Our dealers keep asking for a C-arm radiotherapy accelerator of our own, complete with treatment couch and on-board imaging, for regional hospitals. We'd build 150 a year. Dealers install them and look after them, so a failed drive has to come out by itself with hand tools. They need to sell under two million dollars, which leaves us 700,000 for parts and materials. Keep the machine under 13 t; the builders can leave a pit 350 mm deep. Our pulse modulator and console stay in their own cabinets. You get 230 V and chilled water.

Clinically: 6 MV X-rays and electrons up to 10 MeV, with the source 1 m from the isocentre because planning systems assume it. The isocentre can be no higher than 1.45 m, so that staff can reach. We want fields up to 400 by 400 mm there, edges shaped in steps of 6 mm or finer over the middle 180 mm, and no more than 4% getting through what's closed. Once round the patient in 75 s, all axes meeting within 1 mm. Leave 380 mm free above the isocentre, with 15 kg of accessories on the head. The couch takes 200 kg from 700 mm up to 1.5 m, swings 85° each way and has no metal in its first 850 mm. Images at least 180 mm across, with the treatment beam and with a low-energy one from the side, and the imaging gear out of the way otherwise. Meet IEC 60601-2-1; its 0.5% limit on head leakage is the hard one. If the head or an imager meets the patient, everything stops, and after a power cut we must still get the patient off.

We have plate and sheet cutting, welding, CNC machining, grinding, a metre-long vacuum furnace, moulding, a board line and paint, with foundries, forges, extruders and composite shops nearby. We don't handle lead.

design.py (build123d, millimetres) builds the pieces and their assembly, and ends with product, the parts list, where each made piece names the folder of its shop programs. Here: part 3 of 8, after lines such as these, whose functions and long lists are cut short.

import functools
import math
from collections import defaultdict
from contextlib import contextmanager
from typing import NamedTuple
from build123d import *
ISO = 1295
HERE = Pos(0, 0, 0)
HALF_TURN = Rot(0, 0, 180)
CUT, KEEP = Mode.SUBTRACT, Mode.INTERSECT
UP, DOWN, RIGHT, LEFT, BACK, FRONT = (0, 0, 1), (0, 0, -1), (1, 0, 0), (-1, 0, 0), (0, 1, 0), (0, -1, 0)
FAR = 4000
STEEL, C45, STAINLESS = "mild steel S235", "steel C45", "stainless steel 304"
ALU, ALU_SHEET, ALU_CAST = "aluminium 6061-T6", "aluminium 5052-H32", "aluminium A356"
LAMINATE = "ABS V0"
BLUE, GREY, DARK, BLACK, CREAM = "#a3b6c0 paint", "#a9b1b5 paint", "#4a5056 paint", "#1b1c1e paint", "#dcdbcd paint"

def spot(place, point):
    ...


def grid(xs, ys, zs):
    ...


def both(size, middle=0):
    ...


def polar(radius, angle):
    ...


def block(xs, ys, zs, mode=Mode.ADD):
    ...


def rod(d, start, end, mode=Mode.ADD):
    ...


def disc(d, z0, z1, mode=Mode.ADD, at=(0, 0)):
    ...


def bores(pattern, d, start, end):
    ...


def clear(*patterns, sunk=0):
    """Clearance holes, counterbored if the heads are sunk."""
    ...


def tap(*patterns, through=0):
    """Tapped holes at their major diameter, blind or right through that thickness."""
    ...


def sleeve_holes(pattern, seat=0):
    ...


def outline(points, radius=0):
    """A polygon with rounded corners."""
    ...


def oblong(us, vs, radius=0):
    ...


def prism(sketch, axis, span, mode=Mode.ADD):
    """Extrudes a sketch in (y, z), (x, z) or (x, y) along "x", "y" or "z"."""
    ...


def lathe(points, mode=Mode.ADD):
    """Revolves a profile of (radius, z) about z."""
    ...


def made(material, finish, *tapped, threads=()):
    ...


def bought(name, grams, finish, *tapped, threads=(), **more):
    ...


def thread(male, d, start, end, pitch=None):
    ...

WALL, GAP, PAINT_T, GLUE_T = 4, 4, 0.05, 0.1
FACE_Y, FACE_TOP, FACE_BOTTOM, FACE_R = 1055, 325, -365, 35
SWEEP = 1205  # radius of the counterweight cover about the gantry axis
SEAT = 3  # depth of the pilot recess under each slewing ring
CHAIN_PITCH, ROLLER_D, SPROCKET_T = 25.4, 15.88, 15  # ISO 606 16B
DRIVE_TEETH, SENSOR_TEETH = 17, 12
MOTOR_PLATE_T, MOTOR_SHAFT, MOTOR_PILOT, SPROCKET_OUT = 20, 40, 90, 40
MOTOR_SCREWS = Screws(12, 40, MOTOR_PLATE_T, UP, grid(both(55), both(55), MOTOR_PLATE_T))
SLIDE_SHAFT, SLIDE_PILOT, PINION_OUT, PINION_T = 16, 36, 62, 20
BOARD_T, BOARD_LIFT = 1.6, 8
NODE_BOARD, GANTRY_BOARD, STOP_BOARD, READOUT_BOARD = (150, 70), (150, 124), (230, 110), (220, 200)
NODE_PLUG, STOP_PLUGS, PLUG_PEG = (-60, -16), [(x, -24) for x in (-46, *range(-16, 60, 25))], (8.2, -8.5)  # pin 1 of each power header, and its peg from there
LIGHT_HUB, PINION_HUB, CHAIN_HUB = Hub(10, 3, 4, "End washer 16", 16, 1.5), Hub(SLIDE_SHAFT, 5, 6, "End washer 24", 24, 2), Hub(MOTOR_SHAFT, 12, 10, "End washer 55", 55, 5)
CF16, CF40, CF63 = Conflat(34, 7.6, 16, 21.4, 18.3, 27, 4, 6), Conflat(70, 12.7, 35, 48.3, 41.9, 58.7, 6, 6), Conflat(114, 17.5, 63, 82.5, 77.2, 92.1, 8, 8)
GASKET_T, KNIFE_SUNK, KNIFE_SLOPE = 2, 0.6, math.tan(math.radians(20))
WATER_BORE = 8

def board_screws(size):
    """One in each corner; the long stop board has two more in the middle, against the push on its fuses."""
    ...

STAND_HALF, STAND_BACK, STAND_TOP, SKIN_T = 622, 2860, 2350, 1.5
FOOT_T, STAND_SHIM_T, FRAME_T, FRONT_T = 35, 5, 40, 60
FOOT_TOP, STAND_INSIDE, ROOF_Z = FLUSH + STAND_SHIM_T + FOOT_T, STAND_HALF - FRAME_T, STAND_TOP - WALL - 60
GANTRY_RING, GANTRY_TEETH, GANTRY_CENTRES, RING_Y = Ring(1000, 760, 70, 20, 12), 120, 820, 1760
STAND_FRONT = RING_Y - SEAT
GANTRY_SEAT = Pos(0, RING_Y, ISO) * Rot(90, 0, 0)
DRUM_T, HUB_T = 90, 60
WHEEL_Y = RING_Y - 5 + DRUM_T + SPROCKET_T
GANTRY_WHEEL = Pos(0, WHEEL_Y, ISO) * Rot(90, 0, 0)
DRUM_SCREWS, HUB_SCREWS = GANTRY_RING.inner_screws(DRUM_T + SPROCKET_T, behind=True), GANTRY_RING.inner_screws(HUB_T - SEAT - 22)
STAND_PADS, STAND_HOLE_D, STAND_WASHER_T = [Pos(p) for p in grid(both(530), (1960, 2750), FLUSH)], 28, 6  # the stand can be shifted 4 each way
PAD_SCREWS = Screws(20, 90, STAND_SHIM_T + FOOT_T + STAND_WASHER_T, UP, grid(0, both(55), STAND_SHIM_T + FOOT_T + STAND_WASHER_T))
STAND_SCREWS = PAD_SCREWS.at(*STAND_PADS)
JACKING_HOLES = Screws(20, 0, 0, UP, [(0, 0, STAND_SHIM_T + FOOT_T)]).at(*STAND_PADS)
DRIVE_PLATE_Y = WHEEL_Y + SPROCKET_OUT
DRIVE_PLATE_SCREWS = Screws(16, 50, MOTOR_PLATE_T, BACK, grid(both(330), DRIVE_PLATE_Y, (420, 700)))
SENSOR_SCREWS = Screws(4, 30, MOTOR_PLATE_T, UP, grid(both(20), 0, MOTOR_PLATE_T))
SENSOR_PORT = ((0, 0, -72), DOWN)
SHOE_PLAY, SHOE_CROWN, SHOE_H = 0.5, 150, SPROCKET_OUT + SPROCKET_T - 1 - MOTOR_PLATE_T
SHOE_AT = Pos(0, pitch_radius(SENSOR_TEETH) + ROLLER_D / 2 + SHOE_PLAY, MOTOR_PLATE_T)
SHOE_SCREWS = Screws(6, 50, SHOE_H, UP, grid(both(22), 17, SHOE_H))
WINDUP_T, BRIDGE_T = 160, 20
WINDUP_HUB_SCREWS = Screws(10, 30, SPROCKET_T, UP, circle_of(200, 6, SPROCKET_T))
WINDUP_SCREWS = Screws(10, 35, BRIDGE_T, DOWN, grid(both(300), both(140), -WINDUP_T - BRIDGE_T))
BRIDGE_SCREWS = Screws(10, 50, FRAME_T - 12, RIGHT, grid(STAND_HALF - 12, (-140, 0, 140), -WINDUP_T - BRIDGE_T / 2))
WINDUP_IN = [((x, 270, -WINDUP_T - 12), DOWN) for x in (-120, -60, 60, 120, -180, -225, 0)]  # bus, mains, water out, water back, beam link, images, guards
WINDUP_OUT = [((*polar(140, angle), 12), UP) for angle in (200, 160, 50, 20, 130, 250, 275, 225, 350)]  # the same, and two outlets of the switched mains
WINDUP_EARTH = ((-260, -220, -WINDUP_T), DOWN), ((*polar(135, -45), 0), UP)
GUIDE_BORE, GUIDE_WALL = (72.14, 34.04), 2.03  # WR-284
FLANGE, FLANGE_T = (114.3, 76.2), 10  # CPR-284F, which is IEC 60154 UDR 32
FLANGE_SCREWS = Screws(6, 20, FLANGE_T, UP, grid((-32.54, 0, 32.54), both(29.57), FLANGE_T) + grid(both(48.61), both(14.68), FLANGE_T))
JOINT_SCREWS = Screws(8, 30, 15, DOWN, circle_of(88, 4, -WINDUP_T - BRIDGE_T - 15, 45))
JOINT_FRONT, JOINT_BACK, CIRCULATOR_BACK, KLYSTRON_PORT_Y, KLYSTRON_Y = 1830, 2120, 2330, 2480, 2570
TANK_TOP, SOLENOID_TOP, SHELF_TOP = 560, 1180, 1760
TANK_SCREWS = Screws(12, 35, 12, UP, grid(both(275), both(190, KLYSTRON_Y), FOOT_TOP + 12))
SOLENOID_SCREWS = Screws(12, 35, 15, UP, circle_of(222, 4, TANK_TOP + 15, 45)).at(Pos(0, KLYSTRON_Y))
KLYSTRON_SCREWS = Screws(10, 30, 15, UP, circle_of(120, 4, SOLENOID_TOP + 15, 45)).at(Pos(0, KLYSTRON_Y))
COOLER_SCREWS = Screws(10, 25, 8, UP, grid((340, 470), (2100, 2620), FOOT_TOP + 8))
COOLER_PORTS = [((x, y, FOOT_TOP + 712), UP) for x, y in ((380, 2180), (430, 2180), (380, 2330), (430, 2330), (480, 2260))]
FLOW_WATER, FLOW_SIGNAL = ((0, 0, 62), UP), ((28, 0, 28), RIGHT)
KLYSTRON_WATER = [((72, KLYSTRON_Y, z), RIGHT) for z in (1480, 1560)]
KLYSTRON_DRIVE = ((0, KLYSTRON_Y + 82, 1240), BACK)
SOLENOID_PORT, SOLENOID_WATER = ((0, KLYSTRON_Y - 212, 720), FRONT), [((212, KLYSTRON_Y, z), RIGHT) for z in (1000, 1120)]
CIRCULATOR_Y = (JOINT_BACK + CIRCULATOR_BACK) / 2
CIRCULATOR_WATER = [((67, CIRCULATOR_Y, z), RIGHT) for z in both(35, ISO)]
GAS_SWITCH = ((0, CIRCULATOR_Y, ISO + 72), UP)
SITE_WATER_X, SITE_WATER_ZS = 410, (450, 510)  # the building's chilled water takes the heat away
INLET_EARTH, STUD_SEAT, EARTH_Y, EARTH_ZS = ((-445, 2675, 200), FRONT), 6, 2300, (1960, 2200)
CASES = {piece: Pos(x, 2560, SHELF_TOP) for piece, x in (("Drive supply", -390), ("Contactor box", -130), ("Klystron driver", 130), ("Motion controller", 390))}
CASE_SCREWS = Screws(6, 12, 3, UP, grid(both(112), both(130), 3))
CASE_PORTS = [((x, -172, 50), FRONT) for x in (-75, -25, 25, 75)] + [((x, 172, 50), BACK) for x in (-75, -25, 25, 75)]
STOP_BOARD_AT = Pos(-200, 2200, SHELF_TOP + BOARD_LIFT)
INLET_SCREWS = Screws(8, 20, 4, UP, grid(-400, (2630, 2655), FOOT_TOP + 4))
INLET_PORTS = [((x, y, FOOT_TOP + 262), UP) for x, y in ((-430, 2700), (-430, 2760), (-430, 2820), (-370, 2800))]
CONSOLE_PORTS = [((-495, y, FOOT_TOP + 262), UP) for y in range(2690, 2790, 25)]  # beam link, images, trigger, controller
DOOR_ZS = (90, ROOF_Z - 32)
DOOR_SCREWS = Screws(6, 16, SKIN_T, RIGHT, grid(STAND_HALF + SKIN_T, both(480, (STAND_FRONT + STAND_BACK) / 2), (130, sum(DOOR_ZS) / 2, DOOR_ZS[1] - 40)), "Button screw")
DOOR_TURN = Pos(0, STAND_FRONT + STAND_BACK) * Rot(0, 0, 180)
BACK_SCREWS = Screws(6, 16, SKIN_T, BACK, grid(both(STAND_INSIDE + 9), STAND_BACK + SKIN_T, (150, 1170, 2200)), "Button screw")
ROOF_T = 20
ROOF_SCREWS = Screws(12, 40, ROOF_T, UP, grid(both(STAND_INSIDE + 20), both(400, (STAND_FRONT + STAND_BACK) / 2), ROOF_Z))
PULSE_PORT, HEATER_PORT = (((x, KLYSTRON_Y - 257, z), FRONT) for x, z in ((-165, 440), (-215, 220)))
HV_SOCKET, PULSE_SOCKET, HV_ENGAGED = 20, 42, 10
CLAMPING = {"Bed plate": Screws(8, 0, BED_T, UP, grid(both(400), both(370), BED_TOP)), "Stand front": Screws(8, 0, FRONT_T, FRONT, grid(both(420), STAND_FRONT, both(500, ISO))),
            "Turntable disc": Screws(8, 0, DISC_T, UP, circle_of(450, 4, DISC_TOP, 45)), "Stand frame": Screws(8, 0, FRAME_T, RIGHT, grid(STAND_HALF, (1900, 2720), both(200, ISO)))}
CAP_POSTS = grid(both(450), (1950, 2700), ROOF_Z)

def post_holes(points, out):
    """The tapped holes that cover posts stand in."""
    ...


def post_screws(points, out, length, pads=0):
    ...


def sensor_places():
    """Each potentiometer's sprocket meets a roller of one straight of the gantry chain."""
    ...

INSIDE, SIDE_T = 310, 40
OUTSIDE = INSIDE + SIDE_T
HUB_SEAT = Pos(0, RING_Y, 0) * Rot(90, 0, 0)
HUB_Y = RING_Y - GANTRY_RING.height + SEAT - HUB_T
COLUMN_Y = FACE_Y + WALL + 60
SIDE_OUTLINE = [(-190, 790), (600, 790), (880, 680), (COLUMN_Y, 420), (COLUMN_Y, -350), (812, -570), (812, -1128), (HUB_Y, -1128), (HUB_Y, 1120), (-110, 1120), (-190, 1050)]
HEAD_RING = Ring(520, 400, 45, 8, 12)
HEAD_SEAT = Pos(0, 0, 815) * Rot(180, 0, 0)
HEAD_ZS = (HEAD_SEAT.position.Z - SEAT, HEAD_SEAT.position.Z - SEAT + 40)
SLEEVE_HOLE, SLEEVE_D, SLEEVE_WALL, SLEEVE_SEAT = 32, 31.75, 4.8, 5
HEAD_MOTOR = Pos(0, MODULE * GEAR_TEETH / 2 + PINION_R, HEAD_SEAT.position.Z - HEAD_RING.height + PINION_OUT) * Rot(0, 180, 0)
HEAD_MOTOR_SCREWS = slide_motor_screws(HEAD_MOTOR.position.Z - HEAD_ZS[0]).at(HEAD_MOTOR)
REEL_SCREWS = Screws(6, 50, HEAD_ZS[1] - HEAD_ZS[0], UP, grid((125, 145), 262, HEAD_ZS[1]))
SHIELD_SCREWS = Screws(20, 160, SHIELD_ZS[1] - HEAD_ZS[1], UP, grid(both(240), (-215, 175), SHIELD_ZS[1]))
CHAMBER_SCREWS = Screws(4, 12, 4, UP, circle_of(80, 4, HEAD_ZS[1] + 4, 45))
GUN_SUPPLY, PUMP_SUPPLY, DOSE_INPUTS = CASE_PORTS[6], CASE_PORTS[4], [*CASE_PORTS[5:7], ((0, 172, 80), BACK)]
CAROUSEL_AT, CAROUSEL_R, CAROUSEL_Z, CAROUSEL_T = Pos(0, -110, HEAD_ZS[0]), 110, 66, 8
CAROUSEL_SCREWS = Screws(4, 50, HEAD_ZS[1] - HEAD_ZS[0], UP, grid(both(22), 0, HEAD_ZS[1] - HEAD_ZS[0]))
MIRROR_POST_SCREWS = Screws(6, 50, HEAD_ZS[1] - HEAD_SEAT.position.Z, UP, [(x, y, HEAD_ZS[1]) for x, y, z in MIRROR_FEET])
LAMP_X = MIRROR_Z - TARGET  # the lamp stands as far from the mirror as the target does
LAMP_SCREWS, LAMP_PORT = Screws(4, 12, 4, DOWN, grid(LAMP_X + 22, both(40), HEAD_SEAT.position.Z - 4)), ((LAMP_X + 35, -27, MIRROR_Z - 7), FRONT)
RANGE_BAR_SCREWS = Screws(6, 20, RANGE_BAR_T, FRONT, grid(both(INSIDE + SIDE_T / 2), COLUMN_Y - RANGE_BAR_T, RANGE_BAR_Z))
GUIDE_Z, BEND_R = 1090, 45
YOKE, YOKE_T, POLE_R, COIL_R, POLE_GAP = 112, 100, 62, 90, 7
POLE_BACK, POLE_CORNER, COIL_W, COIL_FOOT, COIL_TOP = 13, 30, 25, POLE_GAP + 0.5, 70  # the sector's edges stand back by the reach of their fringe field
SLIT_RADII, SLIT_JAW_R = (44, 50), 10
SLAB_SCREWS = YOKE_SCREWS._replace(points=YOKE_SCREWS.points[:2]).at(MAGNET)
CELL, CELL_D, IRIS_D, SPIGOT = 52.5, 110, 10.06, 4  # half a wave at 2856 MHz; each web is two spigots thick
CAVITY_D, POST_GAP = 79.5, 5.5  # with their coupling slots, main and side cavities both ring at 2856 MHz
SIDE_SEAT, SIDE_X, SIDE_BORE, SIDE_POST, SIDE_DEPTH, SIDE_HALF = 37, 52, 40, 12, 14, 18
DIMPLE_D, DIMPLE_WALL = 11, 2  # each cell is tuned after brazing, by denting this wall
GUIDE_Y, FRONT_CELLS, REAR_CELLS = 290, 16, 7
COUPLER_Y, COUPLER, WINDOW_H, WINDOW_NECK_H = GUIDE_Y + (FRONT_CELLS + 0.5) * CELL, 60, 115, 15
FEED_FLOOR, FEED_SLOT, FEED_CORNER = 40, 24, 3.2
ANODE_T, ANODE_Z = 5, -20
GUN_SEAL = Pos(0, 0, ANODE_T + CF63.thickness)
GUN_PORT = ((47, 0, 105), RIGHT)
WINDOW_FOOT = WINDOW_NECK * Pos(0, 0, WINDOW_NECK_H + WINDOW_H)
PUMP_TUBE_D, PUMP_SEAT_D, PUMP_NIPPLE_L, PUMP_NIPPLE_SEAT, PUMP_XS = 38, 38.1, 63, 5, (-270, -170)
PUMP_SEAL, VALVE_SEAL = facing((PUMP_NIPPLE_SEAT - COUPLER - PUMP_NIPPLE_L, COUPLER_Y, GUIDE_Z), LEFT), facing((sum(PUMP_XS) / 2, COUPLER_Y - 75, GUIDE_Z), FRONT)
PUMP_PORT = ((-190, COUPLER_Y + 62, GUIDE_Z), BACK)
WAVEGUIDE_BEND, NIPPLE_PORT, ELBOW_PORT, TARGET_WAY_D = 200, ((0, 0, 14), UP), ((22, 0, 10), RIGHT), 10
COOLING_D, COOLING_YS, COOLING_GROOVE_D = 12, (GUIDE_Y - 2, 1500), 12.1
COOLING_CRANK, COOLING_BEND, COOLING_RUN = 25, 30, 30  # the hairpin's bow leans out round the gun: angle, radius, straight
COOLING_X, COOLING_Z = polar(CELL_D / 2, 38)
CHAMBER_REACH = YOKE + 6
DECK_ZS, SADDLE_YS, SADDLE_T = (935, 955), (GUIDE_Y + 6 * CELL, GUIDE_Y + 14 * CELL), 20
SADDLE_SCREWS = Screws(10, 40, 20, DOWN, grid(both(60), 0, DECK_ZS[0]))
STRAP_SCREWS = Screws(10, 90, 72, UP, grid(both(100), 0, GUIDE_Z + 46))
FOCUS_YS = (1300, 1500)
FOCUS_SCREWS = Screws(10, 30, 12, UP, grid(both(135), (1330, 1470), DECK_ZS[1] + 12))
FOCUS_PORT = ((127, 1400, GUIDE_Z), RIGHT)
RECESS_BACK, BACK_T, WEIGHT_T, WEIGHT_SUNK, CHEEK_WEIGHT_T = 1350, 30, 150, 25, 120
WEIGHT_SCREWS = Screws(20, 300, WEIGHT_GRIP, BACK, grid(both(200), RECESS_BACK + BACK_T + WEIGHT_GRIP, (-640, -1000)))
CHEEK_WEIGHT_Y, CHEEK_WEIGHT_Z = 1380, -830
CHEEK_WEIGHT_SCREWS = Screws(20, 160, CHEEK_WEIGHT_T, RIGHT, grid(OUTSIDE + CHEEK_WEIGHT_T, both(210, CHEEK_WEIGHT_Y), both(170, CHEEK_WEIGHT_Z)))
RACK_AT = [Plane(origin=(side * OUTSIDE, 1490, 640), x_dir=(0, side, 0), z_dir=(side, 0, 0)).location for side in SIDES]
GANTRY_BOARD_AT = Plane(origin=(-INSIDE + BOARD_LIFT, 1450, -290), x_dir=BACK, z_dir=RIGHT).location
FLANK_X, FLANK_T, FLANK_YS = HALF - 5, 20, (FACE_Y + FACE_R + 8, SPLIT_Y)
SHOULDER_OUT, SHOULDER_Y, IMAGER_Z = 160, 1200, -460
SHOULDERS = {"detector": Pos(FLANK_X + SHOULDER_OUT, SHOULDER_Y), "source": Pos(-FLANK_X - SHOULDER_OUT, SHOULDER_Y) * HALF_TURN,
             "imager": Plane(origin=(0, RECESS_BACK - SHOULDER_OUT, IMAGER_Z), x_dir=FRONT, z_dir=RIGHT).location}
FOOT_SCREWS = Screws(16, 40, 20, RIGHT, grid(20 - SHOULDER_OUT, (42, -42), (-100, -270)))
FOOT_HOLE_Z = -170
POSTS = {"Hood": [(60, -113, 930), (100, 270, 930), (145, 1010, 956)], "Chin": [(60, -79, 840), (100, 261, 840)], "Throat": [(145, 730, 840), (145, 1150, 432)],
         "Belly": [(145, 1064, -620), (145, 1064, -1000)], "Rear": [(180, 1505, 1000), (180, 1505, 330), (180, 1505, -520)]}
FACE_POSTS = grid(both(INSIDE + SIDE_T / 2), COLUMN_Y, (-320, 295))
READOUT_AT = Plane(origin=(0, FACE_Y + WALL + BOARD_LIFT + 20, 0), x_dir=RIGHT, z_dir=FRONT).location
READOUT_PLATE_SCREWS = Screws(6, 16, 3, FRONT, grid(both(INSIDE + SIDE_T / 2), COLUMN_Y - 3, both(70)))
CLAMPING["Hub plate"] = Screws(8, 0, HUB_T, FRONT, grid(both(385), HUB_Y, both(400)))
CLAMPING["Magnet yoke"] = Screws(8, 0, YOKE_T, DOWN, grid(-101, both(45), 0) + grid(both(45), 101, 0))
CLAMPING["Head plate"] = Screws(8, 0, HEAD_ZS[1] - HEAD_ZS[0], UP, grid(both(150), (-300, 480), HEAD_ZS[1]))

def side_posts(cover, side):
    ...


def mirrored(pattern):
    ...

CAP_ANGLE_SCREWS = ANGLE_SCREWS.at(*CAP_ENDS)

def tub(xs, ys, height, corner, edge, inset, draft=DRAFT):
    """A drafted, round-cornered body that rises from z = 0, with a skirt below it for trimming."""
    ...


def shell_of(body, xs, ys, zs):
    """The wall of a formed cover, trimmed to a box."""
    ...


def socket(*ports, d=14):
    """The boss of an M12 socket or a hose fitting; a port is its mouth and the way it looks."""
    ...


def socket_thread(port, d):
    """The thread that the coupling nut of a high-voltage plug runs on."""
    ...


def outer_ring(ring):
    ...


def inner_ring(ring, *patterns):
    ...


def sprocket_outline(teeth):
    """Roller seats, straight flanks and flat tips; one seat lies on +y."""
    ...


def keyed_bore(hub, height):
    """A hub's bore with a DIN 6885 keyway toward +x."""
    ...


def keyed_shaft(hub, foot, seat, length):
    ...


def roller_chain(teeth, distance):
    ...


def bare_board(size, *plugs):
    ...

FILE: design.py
# ---------------------------------------------------------------- stand

@made(STEEL, BLACK)
def make_stand_foot():
    zs = (FOOT_TOP - FOOT_T, FOOT_TOP)
    with BuildPart() as part:
        block(both(STAND_HALF), (STAND_FRONT, STAND_BACK), zs)
        prism(oblong((-380, -120), (2060, 2260), 40), "z", zs, CUT)
        bores(STAND_SCREWS, STAND_HOLE_D, 0, STAND_SCREWS.grip)
        tap(JACKING_HOLES, through=FOOT_T)
        tap(TANK_SCREWS, COOLER_SCREWS, INLET_SCREWS)
    return part.part


@made(STEEL, "zinc steel")
def make_stand_shim():
    with BuildPart() as part:
        prism(oblong(both(60), both(100), 10), "z", (0, STAND_SHIM_T))
        for y in (0, *(p[1] for p in PAD_SCREWS.points)):
            prism(oblong((-80, 12), both(12, y), 11.9), "z", (0, STAND_SHIM_T), CUT)
    return part.part


@bought("heavy washer DIN 6340, 21 x 50 x 6", 76, "blackened steel")
def make_stand_washer():
    with BuildPart() as part:
        lathe([(10.5, 0), (25, 0), (25, STAND_WASHER_T), (10.5, STAND_WASHER_T)])
    return part.part


@made(STEEL, DARK)
def make_stand_front():
    with BuildPart() as part:
        block(both(STAND_INSIDE), (STAND_FRONT, STAND_FRONT + FRONT_T), (FOOT_TOP, ROOF_Z - ROOF_T))
        rod(GANTRY_RING.bore + 110, (0, STAND_FRONT, ISO), (0, STAND_BACK, ISO), CUT)
        rod(GANTRY_RING.outside, (0, STAND_FRONT, ISO), (0, RING_Y, ISO), CUT)
        tap(GANTRY_RING.outer_screws().at(GANTRY_SEAT), through=FRONT_T)
        clear(CLAMPING["Stand front"])
    return part.part


@made(STEEL, BLACK)
def make_stand_frame():
    xs = (STAND_INSIDE, STAND_HALF)
    with BuildPart() as part:
        block(xs, (STAND_FRONT, STAND_BACK), (FOOT_TOP, ROOF_Z - ROOF_T))
        for zs in ((260, 1050), (1540, 2120)):
            prism(oblong((STAND_FRONT + 200, STAND_BACK - 200), zs, 100), "x", xs, CUT)
        tap(DOOR_SCREWS, ROOF_SCREWS)
        for turn in (HERE, DOOR_TURN):
            tap(BACK_SCREWS.at(turn))
        clear(BRIDGE_SCREWS.at(GANTRY_WHEEL, DOOR_TURN * GANTRY_WHEEL * HALF_TURN), sunk=12)
        clear(CLAMPING["Stand frame"])
    return part.part


@made(STEEL, BLACK, post_holes(CAP_POSTS, UP))
def make_stand_roof():
    with BuildPart() as part:
        block(both(STAND_HALF), (STAND_FRONT, STAND_BACK), (ROOF_Z - ROOF_T, ROOF_Z))
        prism(oblong(both(380), (2020, 2640), 100), "z", (ROOF_Z - ROOF_T, ROOF_Z), CUT)
        clear(ROOF_SCREWS)
        tap(post_holes(CAP_POSTS, UP), through=ROOF_T)
    return part.part

@made(STEEL, BLACK)
def make_stand_shelf():
    with BuildPart() as part:
        block(both(STAND_INSIDE), (2120, STAND_BACK - 110), (SHELF_TOP - 15, SHELF_TOP))
        tap(CASE_SCREWS.at(*CASES.values()), board_screws(STOP_BOARD).at(STOP_BOARD_AT), through=15)
    return part.part


@made(STEEL, BLACK)
def make_drive_block():
    with BuildPart() as part:
        block(both(25), (STAND_FRONT + FRONT_T, DRIVE_PLATE_Y - MOTOR_PLATE_T), (380, 740))
        tap(DRIVE_PLATE_SCREWS.at(Pos(DRIVE_PLATE_SCREWS.points[0][0], 0)))
    return part.part


@made(STEEL, "zinc steel")
def make_drive_plate():
    """Carries the gantry motor and both potentiometers; its slots tension the chain."""
    ys, motor = (DRIVE_PLATE_Y - MOTOR_PLATE_T, DRIVE_PLATE_Y), Pos(0, -GANTRY_CENTRES, -SPROCKET_OUT)
    with BuildPart() as part:
        prism(oblong(both(370), (360, 770), 20), "y", ys)
        for x, y, z in DRIVE_PLATE_SCREWS.points:
            prism(oblong(both(8.75, x), both(22, z), 8.7), "y", ys, CUT)
        for at, d, screws in [(motor, MOTOR_PILOT, MOTOR_SCREWS), *((at, 20.5, SENSOR_SCREWS) for at in sensor_places())]:
            rod(d, spot(GANTRY_WHEEL * at, (0, 0, 0)), spot(GANTRY_WHEEL * at, (0, 0, MOTOR_PLATE_T)), CUT)
            clear(screws.at(GANTRY_WHEEL * at))
        tap(SHOE_SCREWS.at(*[GANTRY_WHEEL * at * SHOE_AT for at in sensor_places()]), through=MOTOR_PLATE_T)
    return part.part


GANTRY_BEARING = "sealed preloaded cross-roller slewing ring bearing 760 x 1000 x 70"


@bought(GANTRY_BEARING, 84000, "steel")
def make_gantry_outer_ring():
    return outer_ring(GANTRY_RING)


@bought(GANTRY_BEARING, 76000, "steel", DRUM_SCREWS, HUB_SCREWS)
def make_gantry_inner_ring():
    return inner_ring(GANTRY_RING, DRUM_SCREWS, HUB_SCREWS)


@made(STEEL, BLACK)
def make_gantry_drum():
    with BuildPart() as part:
        disc(GANTRY_RING.bore + 96, 5 - DRUM_T, 5)
        disc(GANTRY_RING.bore - 20, 5 - DRUM_T, 5, CUT)
        clear(DRUM_SCREWS)
    return part.part


@made(C45, "blackened steel")
def make_gantry_sprocket():
    with BuildPart() as part:
        prism(sprocket_outline(GANTRY_TEETH), "z", (0, SPROCKET_T))
        disc(350, 0, SPROCKET_T, CUT)
        clear(DRUM_SCREWS.at(Pos(0, 0, WHEEL_Y - RING_Y)), WINDUP_HUB_SCREWS)
    return part.part


@bought("roller chain ISO 606 16B-1, 3.6 m, with connecting link", 9700, "blackened steel")
def make_gantry_chain():
    return roller_chain(GANTRY_TEETH, GANTRY_CENTRES)


POTENTIOMETER = "geared precision potentiometer 10 k, 12 turns, with ball bearings"


@bought(POTENTIOMETER, 250, "#2d5fa8 plastic", SENSOR_SCREWS)
def make_potentiometer():
    with BuildPart() as part:
        disc(52, -60, 0)
        socket(SENSOR_PORT)
        disc(10.1, -30, 0, CUT)
        tap(SENSOR_SCREWS)
    return part.part


@bought(POTENTIOMETER, 50, "steel", LIGHT_HUB.end_screw(SPROCKET_OUT + SPROCKET_T))
def make_potentiometer_shaft():
    return keyed_shaft(LIGHT_HUB, -29.9, SPROCKET_OUT, SPROCKET_T)


@made("acetal (POM)", "white plastic")
def make_sensor_sprocket():
    with BuildPart() as part:
        prism(sprocket_outline(SENSOR_TEETH), "z", (0, SPROCKET_T))
        keyed_bore(LIGHT_HUB, SPROCKET_T)
    return part.part


@made("acetal (POM)", "white plastic")
def make_chain_shoe():
    """Its rib runs between the chain's plates, and keeps the rollers in the sensor sprocket however slack the straight hangs."""
    with BuildPart() as part:
        block(both(35), (-1, 30), (SHOE_H - SPROCKET_T + 2, SHOE_H))
        disc(2 * SHOE_CROWN, 0, SHOE_H, KEEP, (0, SHOE_CROWN))
        block(both(35), (5, 30), (0, SHOE_H))
        clear(SHOE_SCREWS)
    return part.part


WINDUP = "rotary cable and hose carrier module, harnessed with power, screened data pairs and a 6 mm2 earth, 400 degrees"


@bought(WINDUP, 60000, "black plastic", WINDUP_SCREWS)
def make_windup_case():
    with BuildPart() as part:
        lathe([(220.1, -WINDUP_T), (370, -WINDUP_T), (370, -30), (220.1, -30)])
        socket(*WINDUP_IN)
        earth_stud(*WINDUP_EARTH[0])
        tap(WINDUP_SCREWS)
    return part.part


@bought(WINDUP, 15000, "aluminium", WINDUP_HUB_SCREWS)
def make_windup_hub():
    with BuildPart() as part:
        lathe([(100, 5 - WINDUP_T), (220, 5 - WINDUP_T), (220, 0), (100, 0)])
        socket(*WINDUP_OUT)
        earth_stud(*WINDUP_EARTH[1])
        tap(WINDUP_HUB_SCREWS)
    return part.part


@made(STEEL, BLACK)
def make_stand_bridge():
    zs = (-WINDUP_T - BRIDGE_T, -WINDUP_T)
    with BuildPart() as part:
        block(both(STAND_INSIDE), both(180), zs)
        disc(150, *zs, CUT)
        clear(WINDUP_SCREWS)
        tap(JOINT_SCREWS, through=BRIDGE_T)
        tap(BRIDGE_SCREWS, BRIDGE_SCREWS.at(HALF_TURN))
    return part.part


def flange_at(y, out):
    """The face of a waveguide flange on the gantry axis."""
    return Plane(origin=(0, y, ISO), x_dir=RIGHT, z_dir=out).location


def guide_section(more=0, middle=0, radius=0):
    return oblong(both(GUIDE_BORE[0] / 2 + more), both(GUIDE_BORE[1] / 2 + more, middle), radius)


def waveguide_stub(ys, *flanges):
    prism(guide_section(GUIDE_WALL, ISO), "y", ys)
    for span in flanges:
        block(both(FLANGE[0] / 2), span, both(FLANGE[1] / 2, ISO))
    prism(guide_section(0, ISO), "y", ys, CUT)


ROTARY_JOINT = "WR-284 waveguide rotary joint, 2856 MHz, 6 MW peak, 3 bar, with flange gaskets"
STATOR_FLANGE = FLANGE_SCREWS.at(flange_at(JOINT_BACK, BACK))
ROTOR_FLANGE, CIRCULATOR_FLANGE, KLYSTRON_FLANGE = (FLANGE_SCREWS.at(flange_at(y, FRONT)) for y in (JOINT_FRONT, CIRCULATOR_BACK, KLYSTRON_PORT_Y))


@bought(ROTARY_JOINT, 7000, "brass", STATOR_FLANGE)
def make_rotary_joint_case():
    seat = WHEEL_Y + WINDUP_T + BRIDGE_T
    with BuildPart() as part:
        rod(149, (0, 1950, ISO), (0, seat, ISO))
        rod(200, (0, seat, ISO), (0, seat + 15, ISO))
        waveguide_stub((1950, JOINT_BACK), (JOINT_BACK - 14, JOINT_BACK))
        rod(100.1, (0, 1950, ISO), (0, 2010, ISO), CUT)
        clear(JOINT_SCREWS.at(GANTRY_WHEEL))
        tap(STATOR_FLANGE)
    return part.part


@bought(ROTARY_JOINT, 3000, "brass", ROTOR_FLANGE)
def make_rotary_joint_rotor():
    with BuildPart() as part:
        rod(100, (0, 1900, ISO), (0, 2009.9, ISO))
        waveguide_stub((JOINT_FRONT, 2009.9), (JOINT_FRONT, JOINT_FRONT + 14))
        tap(ROTOR_FLANGE)
    return part.part


@bought("WR-284 ferrite circulator with water load, SF6 valve, pressure switch and flange gaskets", 16000, "copper")
def make_circulator():
    ys, middle = (JOINT_BACK, CIRCULATOR_BACK), CIRCULATOR_Y
    with BuildPart() as part:
        disc(110, ISO - 60, ISO + 60, at=(0, middle))
        block((-280, 0), both(38, middle), both(19, ISO))
        waveguide_stub(ys, (ys[0], ys[0] + FLANGE_T), (ys[1] - FLANGE_T, ys[1]))
        socket(*CIRCULATOR_WATER, GAS_SWITCH)
        clear(STATOR_FLANGE, CIRCULATOR_FLANGE)
    return part.part


@bought("WR-284 seamless corrugated flexible waveguide 150 long, 3 bar, with flange gaskets", 1900, "brass", CIRCULATOR_FLANGE)
def make_flexible_waveguide():
    """Takes up the error in height, length and angle between the rotary joint and the klystron's port."""
    ys = (CIRCULATOR_BACK, KLYSTRON_PORT_Y)
    with BuildPart() as part:
        for y in range(ys[0] + 18, ys[1] - 44, 6):
            prism(guide_section(GUIDE_WALL + 3, ISO, 5), "y", (y, y + 3))
        waveguide_stub(ys, (ys[0], ys[0] + 14), (ys[1] - FLANGE_T, ys[1]))
        tap(CIRCULATOR_FLANGE)
        clear(KLYSTRON_FLANGE)
    return part.part


@bought("pulse transformer 12 to 120 kV and heater transformer in an oil tank", 380000, GREY, SOLENOID_SCREWS, threads=socket_thread(PULSE_PORT, PULSE_SOCKET))
def make_oil_tank():
    with BuildPart() as part:
        prism(oblong(both(250), both(245, KLYSTRON_Y), 20), "z", (FOOT_TOP, TANK_TOP))
        block(both(295), both(220, KLYSTRON_Y), (FOOT_TOP, FOOT_TOP + 12))
        disc(142, TANK_TOP - 120, TANK_TOP, CUT, at=(0, KLYSTRON_Y))
        socket(PULSE_PORT, d=PULSE_SOCKET)
        socket(HEATER_PORT)
        clear(TANK_SCREWS)
        tap(SOLENOID_SCREWS)
    return part.part


@bought("water-cooled klystron focusing solenoid 100 V 32 A with thermal switch and lead jacket", 330000, "#b23a2e paint", KLYSTRON_SCREWS)
def make_klystron_solenoid():
    with BuildPart() as part:
        disc(480, TANK_TOP, TANK_TOP + 15, at=(0, KLYSTRON_Y))
        disc(400, TANK_TOP, SOLENOID_TOP, at=(0, KLYSTRON_Y))
        disc(141, TANK_TOP, SOLENOID_TOP, CUT, at=(0, KLYSTRON_Y))
        socket(SOLENOID_PORT, d=23)
        socket(*SOLENOID_WATER)
        clear(SOLENOID_SCREWS)
        tap(KLYSTRON_SCREWS)
    return part.part


@bought("S-band klystron, 2856 MHz, 5.5 MW peak", 70000, "copper", KLYSTRON_FLANGE)
def make_klystron():
    with BuildPart() as part:
        for d, zs in ((140, (TANK_TOP - 60, ISO + 70)), (280, (SOLENOID_TOP, SOLENOID_TOP + 15)), (120, (ISO, 1600))):
            disc(d, *zs, at=(0, KLYSTRON_Y))
        waveguide_stub((KLYSTRON_PORT_Y, KLYSTRON_Y), (KLYSTRON_PORT_Y, KLYSTRON_PORT_Y + 14))
        socket(*KLYSTRON_WATER, KLYSTRON_DRIVE)
        tap(KLYSTRON_FLANGE)
        clear(KLYSTRON_SCREWS)
    return part.part


@bought("cooling water unit 230 V 750 W with pump, tank and plate heat exchanger", 110000, "stainless steel", threads=[t for port in COOLER_PORTS[1:4:2] for t in socket_thread(port, 14)])
def make_cooler():
    with BuildPart() as part:
        block((315, 500), (2080, 2640), (FOOT_TOP, FOOT_TOP + 8))
        prism(oblong((320, 500), (2130, 2380), 20), "z", (FOOT_TOP, FOOT_TOP + 700))
        disc(150, FOOT_TOP, FOOT_TOP + 330, at=(410, 2490))
        block((350, 470), (2380, 2520), (FOOT_TOP + 380, FOOT_TOP + 660))
        for z in SITE_WATER_ZS:
            rod(26, (SITE_WATER_X, 2520, z), (SITE_WATER_X, STAND_BACK + 20, z))
            rod(20, (SITE_WATER_X, 2520, z), (SITE_WATER_X, STAND_BACK + 20, z), CUT)
        socket(*COOLER_PORTS)
        clear(COOLER_SCREWS)
    return part.part


@bought("water flow and temperature switch 48 V 1 A, M14 x 1.5: opens under 6 l/min or over 55 C", 280, "brass", threads=[thread(False, 14, (0, 0, -HV_ENGAGED), (0, 0, 0), 1.5)])
def make_flow_switch():
    with BuildPart() as part:
        lathe([(0, 0), (7, 0), (7, -HV_ENGAGED), (11, -HV_ENGAGED), (11, 5), (16, 5), (16, 50), (0, 50)])
        socket(FLOW_WATER, FLOW_SIGNAL)
        disc(WATER_BORE, 0, FLOW_WATER[0][2], CUT)
    return part.part


def equipment_case(high_voltage=(), more=()):
    with BuildPart() as part:
        block(both(122), both(150), (0, 3))
        block(both(100), both(160), (0, 100))
        with Locations((0, 0, 100)), GridLocations(20, 0, 8, 1):
            Box(8, 260, 8, mode=CUT)
        socket(*CASE_PORTS, *more)
        socket(*high_voltage, d=HV_SOCKET)
        clear(CASE_SCREWS)
    return part.part


@bought("enclosed power supply 230 V to 48 V 1800 W", 7000, "zinc steel")
def make_drive_supply():
    return equipment_case()


@bought("enclosed safety contactor combination: two-channel monitoring relay with cross-short detection, and two contactors in series with mirror contacts, for 48 V 40 A and 230 V 16 A", 4500, "yellow paint")
def make_contactor_box():
    return equipment_case()


@bought("solid-state klystron driver 2856 MHz, 300 W peak, 230 V 150 W, with frequency control and interlock input", 6000, "zinc steel")
def make_klystron_driver():
    return equipment_case()


@bought("industrial motion controller 48 V 20 W with CAN, analogue inputs and two watchdog contacts", 4000, DARK)
def make_motion_controller():
    return equipment_case()


def earth_stud(foot, out):
    for d, height in ((14, STUD_SEAT), (6, STUD_SEAT + 12)):
        rod(d, foot, Vector(foot) + Vector(out) * height)


@bought("earthing stud M6 on a weld base, with nut and toothed washer", 28, "copper", material=STEEL)
def make_earth_stud():
    with BuildPart() as part:
        disc(45, 0, 1.5)
        earth_stud((0, 0, 0), UP)
    return part.part


@bought("inlet box with 32 A switch, three 13 A breakers, earth stud, two-pole emergency stop button, and mains, room loop, door, modulator and console sockets", 7000, GREY)
def make_inlet_box():
    with BuildPart() as part:
        block(both(70, -400), (2615, STAND_BACK - 2), (FOOT_TOP, FOOT_TOP + 4))
        block((-520, -330), (2675, STAND_BACK - 2), (FOOT_TOP, FOOT_TOP + 250))
        block((-FAR, -470), both(FAR), (FOOT_TOP, FOOT_TOP + 40), CUT)
        for z in (140, 195, 250):
            rod(40, (-400, STAND_BACK - 2, z), (-400, STAND_BACK + 20, z))
        socket(*INLET_PORTS, *CONSOLE_PORTS)
        earth_stud(*INLET_EARTH)
        clear(INLET_SCREWS)
    return part.part


@made("FR4", "green plastic")
def make_stop_board():
    return bare_board(STOP_BOARD, STOP_PLUGS[0], *STOP_PLUGS[3:])


@made("steel DC01", "#939c9c paint")
def make_stand_door():
    """Its flange wraps the frame's front edge; turned over, it fits the other side."""
    with BuildPart() as part:
        for more, mode in ((SKIN_T, Mode.ADD), (0, CUT)):
            prism(oblong((0, STAND_HALF + more), (STAND_FRONT - 2 - more, FAR), 2 + more), "z", DOOR_ZS, mode)
        block((STAND_HALF - 18, FAR), (0, STAND_BACK + SKIN_T), DOOR_ZS, KEEP)
        clear(DOOR_SCREWS)
    return part.part


@made("steel DC01", "#939c9c paint")
def make_stand_back():
    ys = (STAND_BACK, STAND_BACK + SKIN_T)
    with BuildPart() as part:
        block(both(STAND_HALF - 1), ys, DOOR_ZS)
        prism(oblong(both(30, -400), (112, 280), 10), "y", ys, CUT)
        prism(oblong(both(20, SITE_WATER_X), (SITE_WATER_ZS[0] - 20, SITE_WATER_ZS[1] + 20), 10), "y", ys, CUT)
        for x, y, z in grid(both(250), 0, [*range(620, 780, 20), *range(1890, 2050, 20)]):
            block(both(200, x), ys, (z, z + 6), CUT)  # vents
        clear(BACK_SCREWS)
    return part.part


def stand_cap_body(inset):
    return Pos(0, 0, ROOF_Z - 28) * tub(both(STAND_HALF + 12), (STAND_FRONT - 12, STAND_BACK + 12), STAND_TOP - ROOF_Z + 28, 28, 25, inset)


@made(LAMINATE, "#939c9c paint")
def make_stand_cap():
    with BuildPart() as part:
        shell_of(stand_cap_body, both(FAR), both(FAR), (ROOF_Z - 28, FAR))
        clear(post_screws(CAP_POSTS, UP, 60))
    return part.part


# ---------------------------------------------------------------- gantry frame

@made(STEEL, BLACK)
def make_hub_plate():
    ys = (HUB_Y, HUB_Y + HUB_T)
    with BuildPart() as part:
        prism(oblong(both(480), both(500), 200), "y", ys)
        rod(720, (0, ys[0], 0), (0, ys[1], 0), CUT)
        rod(2 * GANTRY_RING.radius(0.5), (0, ys[1] - SEAT, 0), (0, ys[1], 0), CUT)
        clear(HUB_SCREWS.at(HUB_SEAT), sunk=22)
        clear(CLAMPING["Hub plate"])
    return part.part


def plate_posts(side):
    return post_holes([p for cover in POSTS for length, p in side_posts(cover, side)], (side, 0, 0)), post_holes([p for p in FACE_POSTS if p[0] * side > 0], FRONT)


def side_plate(side):
    xs, flip = (side * INSIDE, side * OUTSIDE), (lambda s: s) if side > 0 else mirrored
    with BuildPart() as part:
        prism(outline(SIDE_OUTLINE, 12), "x", xs)
        for ys, zs in (((440, 860), (980, 1070)), ((1150, 1430), (970, 1070)), ((1165, 1235), both(50, FOOT_HOLE_Z)), ((1340, 1560), (60, 280))):
            prism(oblong(ys, zs, 30), "x", xs, CUT)
        clear(flip(SLAB_SCREWS))
        tap(flip(CHEEK_WEIGHT_SCREWS), through=SIDE_T)
        tap(*plate_posts(side))
        tap(CASE_SCREWS.at(RACK_AT[side < 0]), READOUT_PLATE_SCREWS, RANGE_BAR_SCREWS, board_screws(GANTRY_BOARD).at(GANTRY_BOARD_AT))
    return part.part


@made(STEEL, BLACK, *plate_posts(1))
def make_right_side_plate():
    return side_plate(1)


@made(STEEL, BLACK, *plate_posts(-1))
def make_left_side_plate():
    return side_plate(-1)


def head_outline(back):
    return outline([(-INSIDE, back), (-INSIDE, -230), (-190, -330), (190, -330), (INSIDE, -230), (INSIDE, back)], 10)


@made(STEEL, BLACK)
def make_head_plate():
    motor = HEAD_MOTOR.position
    with BuildPart() as part:
        prism(head_outline(540), "z", HEAD_ZS)
        disc(HEAD_RING.outside, HEAD_ZS[0], HEAD_ZS[0] + SEAT, CUT)
        prism(oblong(both(36), (motor.Y - 36, 560), 11), "z", (motor.Z, HEAD_ZS[1]), CUT)
        for d, at in ((130, (0, 0)), (14, (0, CAROUSEL_AT.position.Y)), (60, (135, 70)), (SLIDE_PILOT, (0, motor.Y))):
            disc(d, *HEAD_ZS, CUT, at)
        prism(outline([(LAMP_X - 20, -20), (LAMP_X - 20, 20), (-20, 47), (-20, -47)], 10), "z", HEAD_ZS, CUT)  # the field light's way
        tap(HEAD_RING.outer_screws().at(HEAD_SEAT), CHAMBER_SCREWS, LAMP_SCREWS)
        tap(SHIELD_SCREWS, through=HEAD_ZS[1] - HEAD_ZS[0])
        sleeve_holes(SHIELD_SCREWS, SLEEVE_SEAT)
        clear(HEAD_MOTOR_SCREWS, REEL_SCREWS, CAROUSEL_SCREWS.at(CAROUSEL_AT), MIRROR_POST_SCREWS)
        clear(CLAMPING["Head plate"])
    return part.part


@made(STEEL, BLACK)
def make_guide_deck():
    with BuildPart() as part:
        block(both(INSIDE), (570, HUB_Y), DECK_ZS)
        for xs, ys in ((both(200), (1090, 1260)), (both(220), (660, 940))):
            prism(oblong(xs, ys, 30), "z", DECK_ZS, CUT)
        clear(SADDLE_SCREWS.at(*[Pos(0, y) for y in SADDLE_YS]))
        tap(FOCUS_SCREWS, through=DECK_ZS[1] - DECK_ZS[0])
    return part.part


def keel(top):
    """The room between the side plates, down to the cover's sweep."""
    return oblong(both(INSIDE), (-FAR, top)) & Circle(SWEEP - 30, mode=Mode.PRIVATE)


@made(STEEL, BLACK)
def make_recess_plate():
    ys, shoulder, shape = (RECESS_BACK, RECESS_BACK + BACK_T), SHOULDERS["imager"], keel(-360)
    with BuildPart() as part:
        prism(shape, "y", ys)
        rod(50, (FOOT_HOLE_Z, ys[0], IMAGER_Z), (FOOT_HOLE_Z, ys[1], IMAGER_Z), CUT)
        tap(FOOT_SCREWS.at(shoulder), WEIGHT_SCREWS, through=BACK_T)
    return part.part


@made(STEEL, BLACK)
def make_counterweight():
    shape = keel(-530) & oblong(both(INSIDE - 14), both(FAR))
    with BuildPart() as part:
        prism(shape, "y", (0, WEIGHT_T))
        clear(WEIGHT_SCREWS.at(Pos(0, -RECESS_BACK - BACK_T - WEIGHT_T)), sunk=WEIGHT_SUNK)
    return part.part


@made(STEEL, BLACK)
def make_cheek_weight():
    with BuildPart() as part:
        prism(oblong(both(300, CHEEK_WEIGHT_Y), both(250, CHEEK_WEIGHT_Z), 20), "x", (OUTSIDE, OUTSIDE + CHEEK_WEIGHT_T))
        sleeve_holes(CHEEK_WEIGHT_SCREWS)
    return part.part


@made(STEEL, BLACK)
def make_flank_rib():
    with BuildPart() as part:
        block((OUTSIDE, FLANK_X - FLANK_T), both(75, SHOULDER_Y), both(10))
    return part.part


@made(STEEL, BLUE)
def make_flank_plate():
    xs = (FLANK_X - FLANK_T, FLANK_X)
    with BuildPart() as part:
        block(xs, both(SHOULDER_Y - FLANK_YS[0], SHOULDER_Y), (FACE_BOTTOM + GAP, FACE_TOP - 10))
        rod(50, (xs[0], SHOULDER_Y, FOOT_HOLE_Z), (xs[1], SHOULDER_Y, FOOT_HOLE_Z), CUT)
        tap(FOOT_SCREWS.at(SHOULDERS["detector"]), CAP_ANGLE_SCREWS.at(SHOULDERS["detector"]), through=FLANK_T)
    return part.part


@made(ALU_SHEET, "aluminium")
def make_readout_plate():
    """A hat section that holds the readout board behind the hub panel."""
    crown = READOUT_AT.position.Y + BOARD_LIFT
    with BuildSketch() as hat:
        with BuildLine():
            FilletPolyline((-OUTSIDE, COLUMN_Y - 1.5), (-200, COLUMN_Y - 1.5), (-200, crown + 1.5), (200, crown + 1.5), (200, COLUMN_Y - 1.5), (OUTSIDE, COLUMN_Y - 1.5), radius=5.5)
            offset(amount=1.5, side=Side.BOTH)
        make_face()
    with BuildPart() as part:
        prism(hat.sketch, "z", both(110))
        block(both(OUTSIDE - 4), both(FAR), both(FAR), KEEP)
        prism(oblong(both(60), (-95, -45), 8), "y", (crown, crown + 3), CUT)
        clear(READOUT_PLATE_SCREWS)
        tap(board_screws(READOUT_BOARD).at(READOUT_AT), through=3)
    return part.part


@made("FR4", "black plastic")
def make_readout_board():
    return bare_board(READOUT_BOARD)


@bought("gun driver 25 kV and coil supply 230 V 600 W, with trigger and interlock inputs", 7000, "zinc steel", threads=socket_thread(GUN_SUPPLY, HV_SOCKET))
def make_gun_driver():
    return equipment_case([GUN_SUPPLY])


@bought("magnet and ion pump supply 230 V 800 W, with two dose integrators, each with its own beam-off contact", 7000, "zinc steel", threads=socket_thread(PUMP_SUPPLY, HV_SOCKET))
def make_beam_supply():
    return equipment_case([PUMP_SUPPLY], DOSE_INPUTS[2:])


@made("FR4", "green plastic")
def make_gantry_board():
    return bare_board(GANTRY_BOARD, NODE_PLUG)


# ---------------------------------------------------------------- beam line

FRONT_SEAT, REAR_SEAT = (1, both(SIDE_HALF)), (-1, both(SIDE_HALF, CELL))  # side and span of the flats that open a cavity to its side cavities


def cooling_grooves():
    r = COOLING_GROOVE_D / 2
    for x, y, z in grid(both(COOLING_X), both(COOLING_Z), 0):
        disc(2 * r, 0, CELL, CUT, (x, y))
        block((x, 2 * x), both(r, y), (0, CELL), CUT)

def guide_cell(web, floor, seats):
    r = CAVITY_D / 2
    with BuildPart() as part:
        lathe([*web, (CELL_D / 2, 0), (CELL_D / 2, CELL), (r, CELL), (r, floor), (IRIS_D / 2, floor)])
        for side, zs in seats:
            block((side * SIDE_SEAT, side * CELL_D), both(CELL_D), zs, CUT)
            z = CELL / 2 - side * (DIMPLE_D + 1)
            rod(DIMPLE_D, (-side * (r + DIMPLE_WALL), 0, z), (-side * CELL_D, 0, z), CUT)
        cooling_grooves()
    return part.part


def spigot(bore, length):
    r = CAVITY_D / 2 - 0.03
    return [(bore / 2, -length), (r - 0.5, -length), (r, 0.5 - length), (r, 0)]


@made("copper", "copper")
def make_main_cell():
    return guide_cell(spigot(IRIS_D, SPIGOT), SPIGOT, [FRONT_SEAT, REAR_SEAT])


@made("copper", "copper")
def make_exit_cell():
    """Half a cavity ends the standing wave."""
    return guide_cell([(IRIS_D / 2, 0)], CELL / 2, [REAR_SEAT])


@made("copper", "copper")
def make_buncher_cell():
    """The anode shortens it to half a cavity, for the electrons that are still slow."""
    return guide_cell(spigot(IRIS_D, SPIGOT), SPIGOT, [FRONT_SEAT])


@made("copper", "copper")
def make_side_cell():
    """Half a side cavity. Two of them straddle each web, post to post, and open into the cells on both sides of it."""
    r = SIDE_BORE / 2 + 5
    with BuildPart() as part:
        disc(2 * r, 0, SIDE_HALF, at=(SIDE_X, 0))
        block((SIDE_SEAT, SIDE_X), both(r), (0, SIDE_HALF))
        block((0, SIDE_SEAT), both(r), (0, SIDE_HALF), CUT)
        disc(SIDE_BORE, 0, SIDE_DEPTH, CUT, (SIDE_X, 0))
        disc(SIDE_POST, POST_GAP / 2, SIDE_DEPTH, at=(SIDE_X, 0))
    return part.part


def feed_section(width):
    return oblong(both(width / 2), both(GUIDE_BORE[1] / 2, CELL / 2), FEED_CORNER)


def coupler_block():
    with BuildPart() as part:
        prism(oblong(both(COUPLER), both(COUPLER), 4), "z", (0, CELL))
        disc(CAVITY_D - 0.06, -SPIGOT, 0)
        disc(CAVITY_D, SPIGOT, CELL, CUT)
        disc(IRIS_D, *both(SPIGOT), CUT)
        for side, zs in (FRONT_SEAT, REAR_SEAT):
            prism(oblong((SIDE_SEAT, CELL_D), (-CELL_D, 42), 6.5), "z", zs, CUT)
        rod(DIMPLE_D, (0, -CAVITY_D / 2 - DIMPLE_WALL, CELL / 2), (0, -COUPLER, CELL / 2), CUT)
        prism(feed_section(GUIDE_BORE[0]), "y", (FEED_FLOOR, COUPLER), CUT)
        prism(feed_section(FEED_SLOT), "y", (0, FEED_FLOOR), CUT)
        rod(20, (0, 0, CELL / 2), (-COUPLER, 0, CELL / 2), CUT)
        rod(PUMP_SEAT_D, (PUMP_NIPPLE_SEAT - COUPLER, 0, CELL / 2), (-COUPLER, 0, CELL / 2), CUT)
    return part.part


@made("copper", "copper")
def make_coupler_cell():
    with BuildPart() as part:
        add(coupler_block())
        cooling_grooves()
    return part.part


@bought("brass solder-in hose fitting for 10 mm hose", 12, "brass", material="brass C360")
def make_hose_nipple():
    with BuildPart() as part:
        disc(TARGET_WAY_D - 0.1, -8, 0)
        socket(NIPPLE_PORT)
        disc(WATER_BORE, -8, 14, CUT)
    return part.part


@bought("brass solder-in elbow hose fitting for 10 mm hose", 20, "brass", material="brass C360")
def make_hose_elbow():
    with BuildPart() as part:
        disc(COOLING_D - 2.1, -8, 0)
        disc(COOLING_D + 1, 0, 17)
        rod(11, (0, 0, 10), ELBOW_PORT[0])
        socket(ELBOW_PORT)
        disc(WATER_BORE + 0.2, -8, 15, CUT)
        rod(WATER_BORE, (0, 0, 10), ELBOW_PORT[0], CUT)
    return part.part


@made("copper", "copper")
def make_cooling_tube():
    """A hairpin, drawn about the guide's axis."""
    crank = lambda angle, z: Pos(COOLING_X + COOLING_BEND, COOLING_YS[1], z) * Rot(0, 0, -angle) * Pos(-COOLING_BEND, 0)
    with BuildLine() as path:
        for z in both(COOLING_Z):
            Line(*grid(COOLING_X, COOLING_YS, z))
            ThreePointArc(*[crank(share * COOLING_CRANK, z).position for share in (0, 0.5, 1)])
            Line(*[spot(crank(COOLING_CRANK, z), (0, y, 0)) for y in (0, COOLING_RUN)])
        ThreePointArc(*[spot(crank(COOLING_CRANK, z), (0, COOLING_RUN + y, 0)) for y, z in ((0, -COOLING_Z), (COOLING_Z, 0), (0, COOLING_Z))])
    with BuildPart() as part:
        with BuildSketch(Plane(origin=(COOLING_X, COOLING_YS[0], -COOLING_Z), z_dir=BACK)):
            Circle(COOLING_D / 2)
            Circle(COOLING_D / 2 - 1, mode=CUT)
        sweep(path=path.wire())
    return part.part


def knife_flange(size, tapped=False):
    """The tapped flange of a pair lies under z = 0, the other over it."""
    side, recess, knife = -1 if tapped else 1, size.recess / 2, size.knife / 2
    face = [(size.outside / 2, 0), (recess, 0), (recess, KNIFE_SUNK + (recess - knife) * KNIFE_SLOPE), (knife, KNIFE_SUNK), (knife, 2 * KNIFE_SUNK), (size.bore / 2, 2 * KNIFE_SUNK)]
    with BuildPart() as part:
        lathe([(r, side * z) for r, z in [*face, (size.bore / 2, size.thickness), (size.outside / 2, size.thickness)]])
        if tapped:
            tap(size.screws(), through=size.thickness)
        else:
            clear(size.screws())
    return part.part


def copper_gasket(size):
    """Drawn as bitten."""
    half, knife = GASKET_T / 2, size.knife / 2
    face = [(size.bore / 2 + 0.1, half), (knife, half), (knife, KNIFE_SUNK), (knife + (half - KNIFE_SUNK) / KNIFE_SLOPE, half), (size.recess / 2 - 0.05, half)]
    with BuildPart() as part:
        lathe(face + [(r, -z) for r, z in face[::-1]])
    return part.part


@bought("copper gasket DN16CF", 3, "copper", material="copper")
def make_valve_gasket():
    return copper_gasket(CF16)


@bought("copper gasket DN40CF", 14, "copper", material="copper")
def make_pump_gasket():
    return copper_gasket(CF40)


@bought("copper gasket DN63CF", 39, "copper", material="copper")
def make_gun_gasket():
    return copper_gasket(CF63)


@made("copper", "copper")
def make_anode():
    """Its spigot is the buncher's end wall, and its collar centres the gun flange."""
    collar = CF63.bore / 2 - 0.04
    with BuildPart() as part:
        lathe([*spigot(7, CELL / 2), (CELL_D / 2, 0), (CELL_D / 2, ANODE_T), (collar, ANODE_T), (collar, ANODE_T + 4), (25, ANODE_T + 4), (25, ANODE_Z), (3.5, ANODE_Z)])
    return part.part


@bought("stainless knife-edge flange DN63CF, bored and tapped", 880, "stainless steel", CF63.screws(), material=STAINLESS)
def make_gun_flange():
    return knife_flange(CF63, tapped=True)


@bought("stainless knife-edge half nipple DN40CF x 63, tapped", 320, "stainless steel", CF40.screws(), material=STAINLESS)
def make_pump_nipple():
    with BuildPart() as part:
        disc(PUMP_TUBE_D, -PUMP_NIPPLE_L, -CF40.thickness)
        disc(CF40.bore, -PUMP_NIPPLE_L, 0, CUT)
        add(knife_flange(CF40, tapped=True))
    return part.part


@bought("all-metal angle valve DN16CF, bakeable, with a DN16KF pump port", 400, "stainless steel")
def make_roughing_valve():
    """The guide is pumped down and baked out through it until the ion pump can start; drawn shut."""
    with BuildPart() as part:
        disc(19, CF16.thickness, 35)
        prism(oblong(both(17), both(17), 4), "z", (35, 85))
        with BuildSketch(Plane.XY.offset(85)):
            RegularPolygon(7.5, 6)
        extrude(amount=12)
        rod(20, (0, 0, 52), (40, 0, 52))
        rod(30, (37, 0, 52), (40, 0, 52))
        rod(CF16.bore, (-8, 0, 52), (40, 0, 52), CUT)
        disc(CF16.bore, 0, 40, CUT)
        add(knife_flange(CF16))
    return part.part


@bought("gridded electron gun 25 kV on a DN63CF flange", 3200, "stainless steel", threads=socket_thread(GUN_PORT, HV_SOCKET))
def make_electron_gun():
    back, r = GUN_SEAL.position.Z + CF63.thickness, CF63.bore / 2
    with BuildPart() as part:
        lathe([(0, ANODE_Z + 9), (6, ANODE_Z + 9), (14, ANODE_Z + 5), (18, ANODE_Z + 5), (18, back - 10), (r, back - 10), (r, back), (26, back), (26, 85), (35, 85), (35, 125), (0, 125)])
        add(GUN_SEAL * knife_flange(CF63))
        socket(GUN_PORT, d=HV_SOCKET)
    return part.part


@made(STAINLESS, "stainless steel")
def make_window_neck():
    """Is brazed to the coupler in the furnace; the window's lip is welded to it afterwards."""
    with BuildPart() as part:
        prism(guide_section(6, radius=6) - guide_section(radius=FEED_CORNER), "z", (0, WINDOW_NECK_H))
    return part.part


@bought("WR-284 ceramic microwave window with a weld lip on its vacuum side and a rubber gasket on its gas side", 2000, "stainless steel", FLANGE_SCREWS, material=STAINLESS)
def make_microwave_window():
    with BuildPart() as part:
        prism(guide_section(GUIDE_WALL), "z", (-WINDOW_H, 0))
        block(both(FLANGE[0] / 2), both(FLANGE[1] / 2), (-14, 0))
        prism(guide_section(6, radius=6), "z", (-WINDOW_H, 3 - WINDOW_H))
        disc(104, -70, -30)
        for zs in ((-48, 0), (-WINDOW_H, -52)):
            prism(guide_section(), "z", zs, CUT)
        tap(FLANGE_SCREWS)
    return part.part


@bought("ion pump 8 l/s with magnet, a DN40CF inlet and a DN16CF side port", 6500, BLACK, CF16.screws().at(VALVE_SEAL), threads=socket_thread(PUMP_PORT, HV_SOCKET))
def make_ion_pump():
    middle = (sum(PUMP_XS) / 2, COUPLER_Y, GUIDE_Z)
    with BuildPart() as part:
        prism(oblong(both(50, COUPLER_Y), both(65, GUIDE_Z), 14), "x", PUMP_XS)
        necks = [(CF40.bore, spot(PUMP_SEAL, (0, 0, CF40.thickness))), (CF16.bore, spot(VALVE_SEAL, (0, 0, -CF16.thickness)))]
        for wall, mode in ((1.5, Mode.ADD), (0, CUT)):
            for bore, start in necks:
                rod(bore + 2 * wall, start, middle, mode)
        add([PUMP_SEAL * knife_flange(CF40), VALVE_SEAL * knife_flange(CF16, tapped=True)])
        socket(PUMP_PORT, d=HV_SOCKET)
    return part.part


@made("copper", "copper")
def make_waveguide():
    """WR-284, from the rotary joint along the axis and up to the window."""
    with BuildLine() as path:
        FilletPolyline((0, JOINT_FRONT, 0), (0, COUPLER_Y, 0), WINDOW_FOOT.position, radius=WAVEGUIDE_BEND)
    section = Plane.XZ.offset(-JOINT_FRONT) * (guide_section(GUIDE_WALL, radius=3) - guide_section(radius=1))
    with BuildPart() as part:
        sweep(section, path.line)
    return part.part


@made("brass C260", "brass")
def make_waveguide_flange():
    with BuildPart() as part:
        prism(oblong(both(FLANGE[0] / 2), both(FLANGE[1] / 2), 8), "z", (0, FLANGE_T))
        prism(guide_section(GUIDE_WALL + 0.05, radius=3.05), "z", (0, FLANGE_T), CUT)
        clear(FLANGE_SCREWS)
    return part.part


def guide_seat():
    """The bore of saddle and strap, with room for the cooling tubes."""
    rod(CELL_D, (0, -SADDLE_T, GUIDE_Z), (0, SADDLE_T, GUIDE_Z), CUT)
    prism(oblong(both(COOLING_X + 8), both(COOLING_Z + 8, GUIDE_Z), 7), "y", both(SADDLE_T), CUT)


@made(ALU, "aluminium")
def make_guide_saddle():
    with BuildPart() as part:
        block(both(115), both(SADDLE_T / 2), (DECK_ZS[1], GUIDE_Z - 26))
        guide_seat()
        tap(SADDLE_SCREWS, STRAP_SCREWS)
    return part.part


@made(ALU, "aluminium")
def make_guide_strap():
    with BuildPart() as part:
        prism(outline([(x, GUIDE_Z + z) for x, z in ((-115, 26), (115, 26), (115, 46), (85, 46), (40, 78), (-40, 78), (-85, 46), (-115, 46))]), "y", both(SADDLE_T / 2))
        guide_seat()
        clear(STRAP_SCREWS)
    return part.part


@bought("potted focus and steering coil 170 bore, 20 V 10 A", 26000, "#b2622e paint")
def make_focus_coil():
    ends = [(0, y, GUIDE_Z) for y in FOCUS_YS]
    with BuildPart() as part:
        block(both(150), FOCUS_YS, (DECK_ZS[1], DECK_ZS[1] + 12))
        block(both(50), FOCUS_YS, (DECK_ZS[1], GUIDE_Z))
        rod(230, *ends)
        socket(FOCUS_PORT)
        rod(170, *ends, CUT)
        clear(FOCUS_SCREWS)
    return part.part


@made(STAINLESS, "stainless steel")
def make_drift_tube():
    ends = ((0, YOKE - BEND_R - 10, GUIDE_Z), (0, GUIDE_Y + 6, GUIDE_Z))
    with BuildPart() as part:
        rod(10, *ends)
        rod(7, *ends, CUT)
    return part.part


def beam_loop(radius, half, reach):
    """The beam's way through the magnet: in along -x, round 270 degrees, and out along -y."""
    with BuildSketch() as sketch:
        Circle(radius)
        add([oblong((0, reach), both(half, -BEND_R)), oblong(both(half, BEND_R), (-reach, 0))])
    return sketch.sketch


@made(STAINLESS, "stainless steel")
def make_vacuum_chamber_half():
    """Halfway round, where the energies lie furthest apart, a slit passes 4 % to each side."""
    shape = beam_loop(POLE_R - 2, 10, CHAMBER_REACH).face()
    with BuildSketch() as channel:
        add(beam_loop(POLE_R - 8, IRIS_D / 2, YOKE + 20))
        with Locations(polar(SLIT_RADII[0] - SLIT_JAW_R, 135), polar(SLIT_RADII[1] + SLIT_JAW_R, 135)):
            Circle(SLIT_JAW_R, mode=CUT)
        fillet(channel.vertices().sort_by_distance((*polar(POLE_R, 135), 0))[:2], 4.5)
    with BuildPart() as part:
        prism(shape.fillet_2d(4.5, [v for v in shape.vertices() if Vector(v).length < YOKE]), "z", (0, POLE_GAP))
        prism(channel.sketch, "z", (0, IRIS_D / 2), CUT)
    return part.part


@made(STAINLESS, "stainless steel")
def make_drift_collar():
    """The drift tube is welded into one at each end: on the chamber's square channel, and on the exit cell."""
    with BuildPart() as part:
        lathe([(5.05, 0), (9.5, 0), (9.5, 2), (5.05, 2)])
    return part.part


@bought("beryllium beam window in a stainless weld ring 19 x 2", 4, "stainless steel", material=STAINLESS)
def make_beam_window():
    with BuildPart() as part:
        lathe([(0, 0), (9.5, 0), (9.5, 2), (5, 2), (5, 0.3), (0, 0.3)])
    return part.part


def pole_outline(more=0):
    """A sector of 270 degrees, so that the beam comes in and goes out clear of the field."""
    with BuildSketch() as sketch:
        Circle(POLE_R)
        add(oblong((-POLE_BACK, YOKE), (-YOKE, POLE_BACK), POLE_CORNER), mode=CUT)
        fillet(sketch.vertices().sort_by_distance((0, 0, 0))[-2:], 2)
        if more:
            offset(amount=more)
    return sketch.sketch
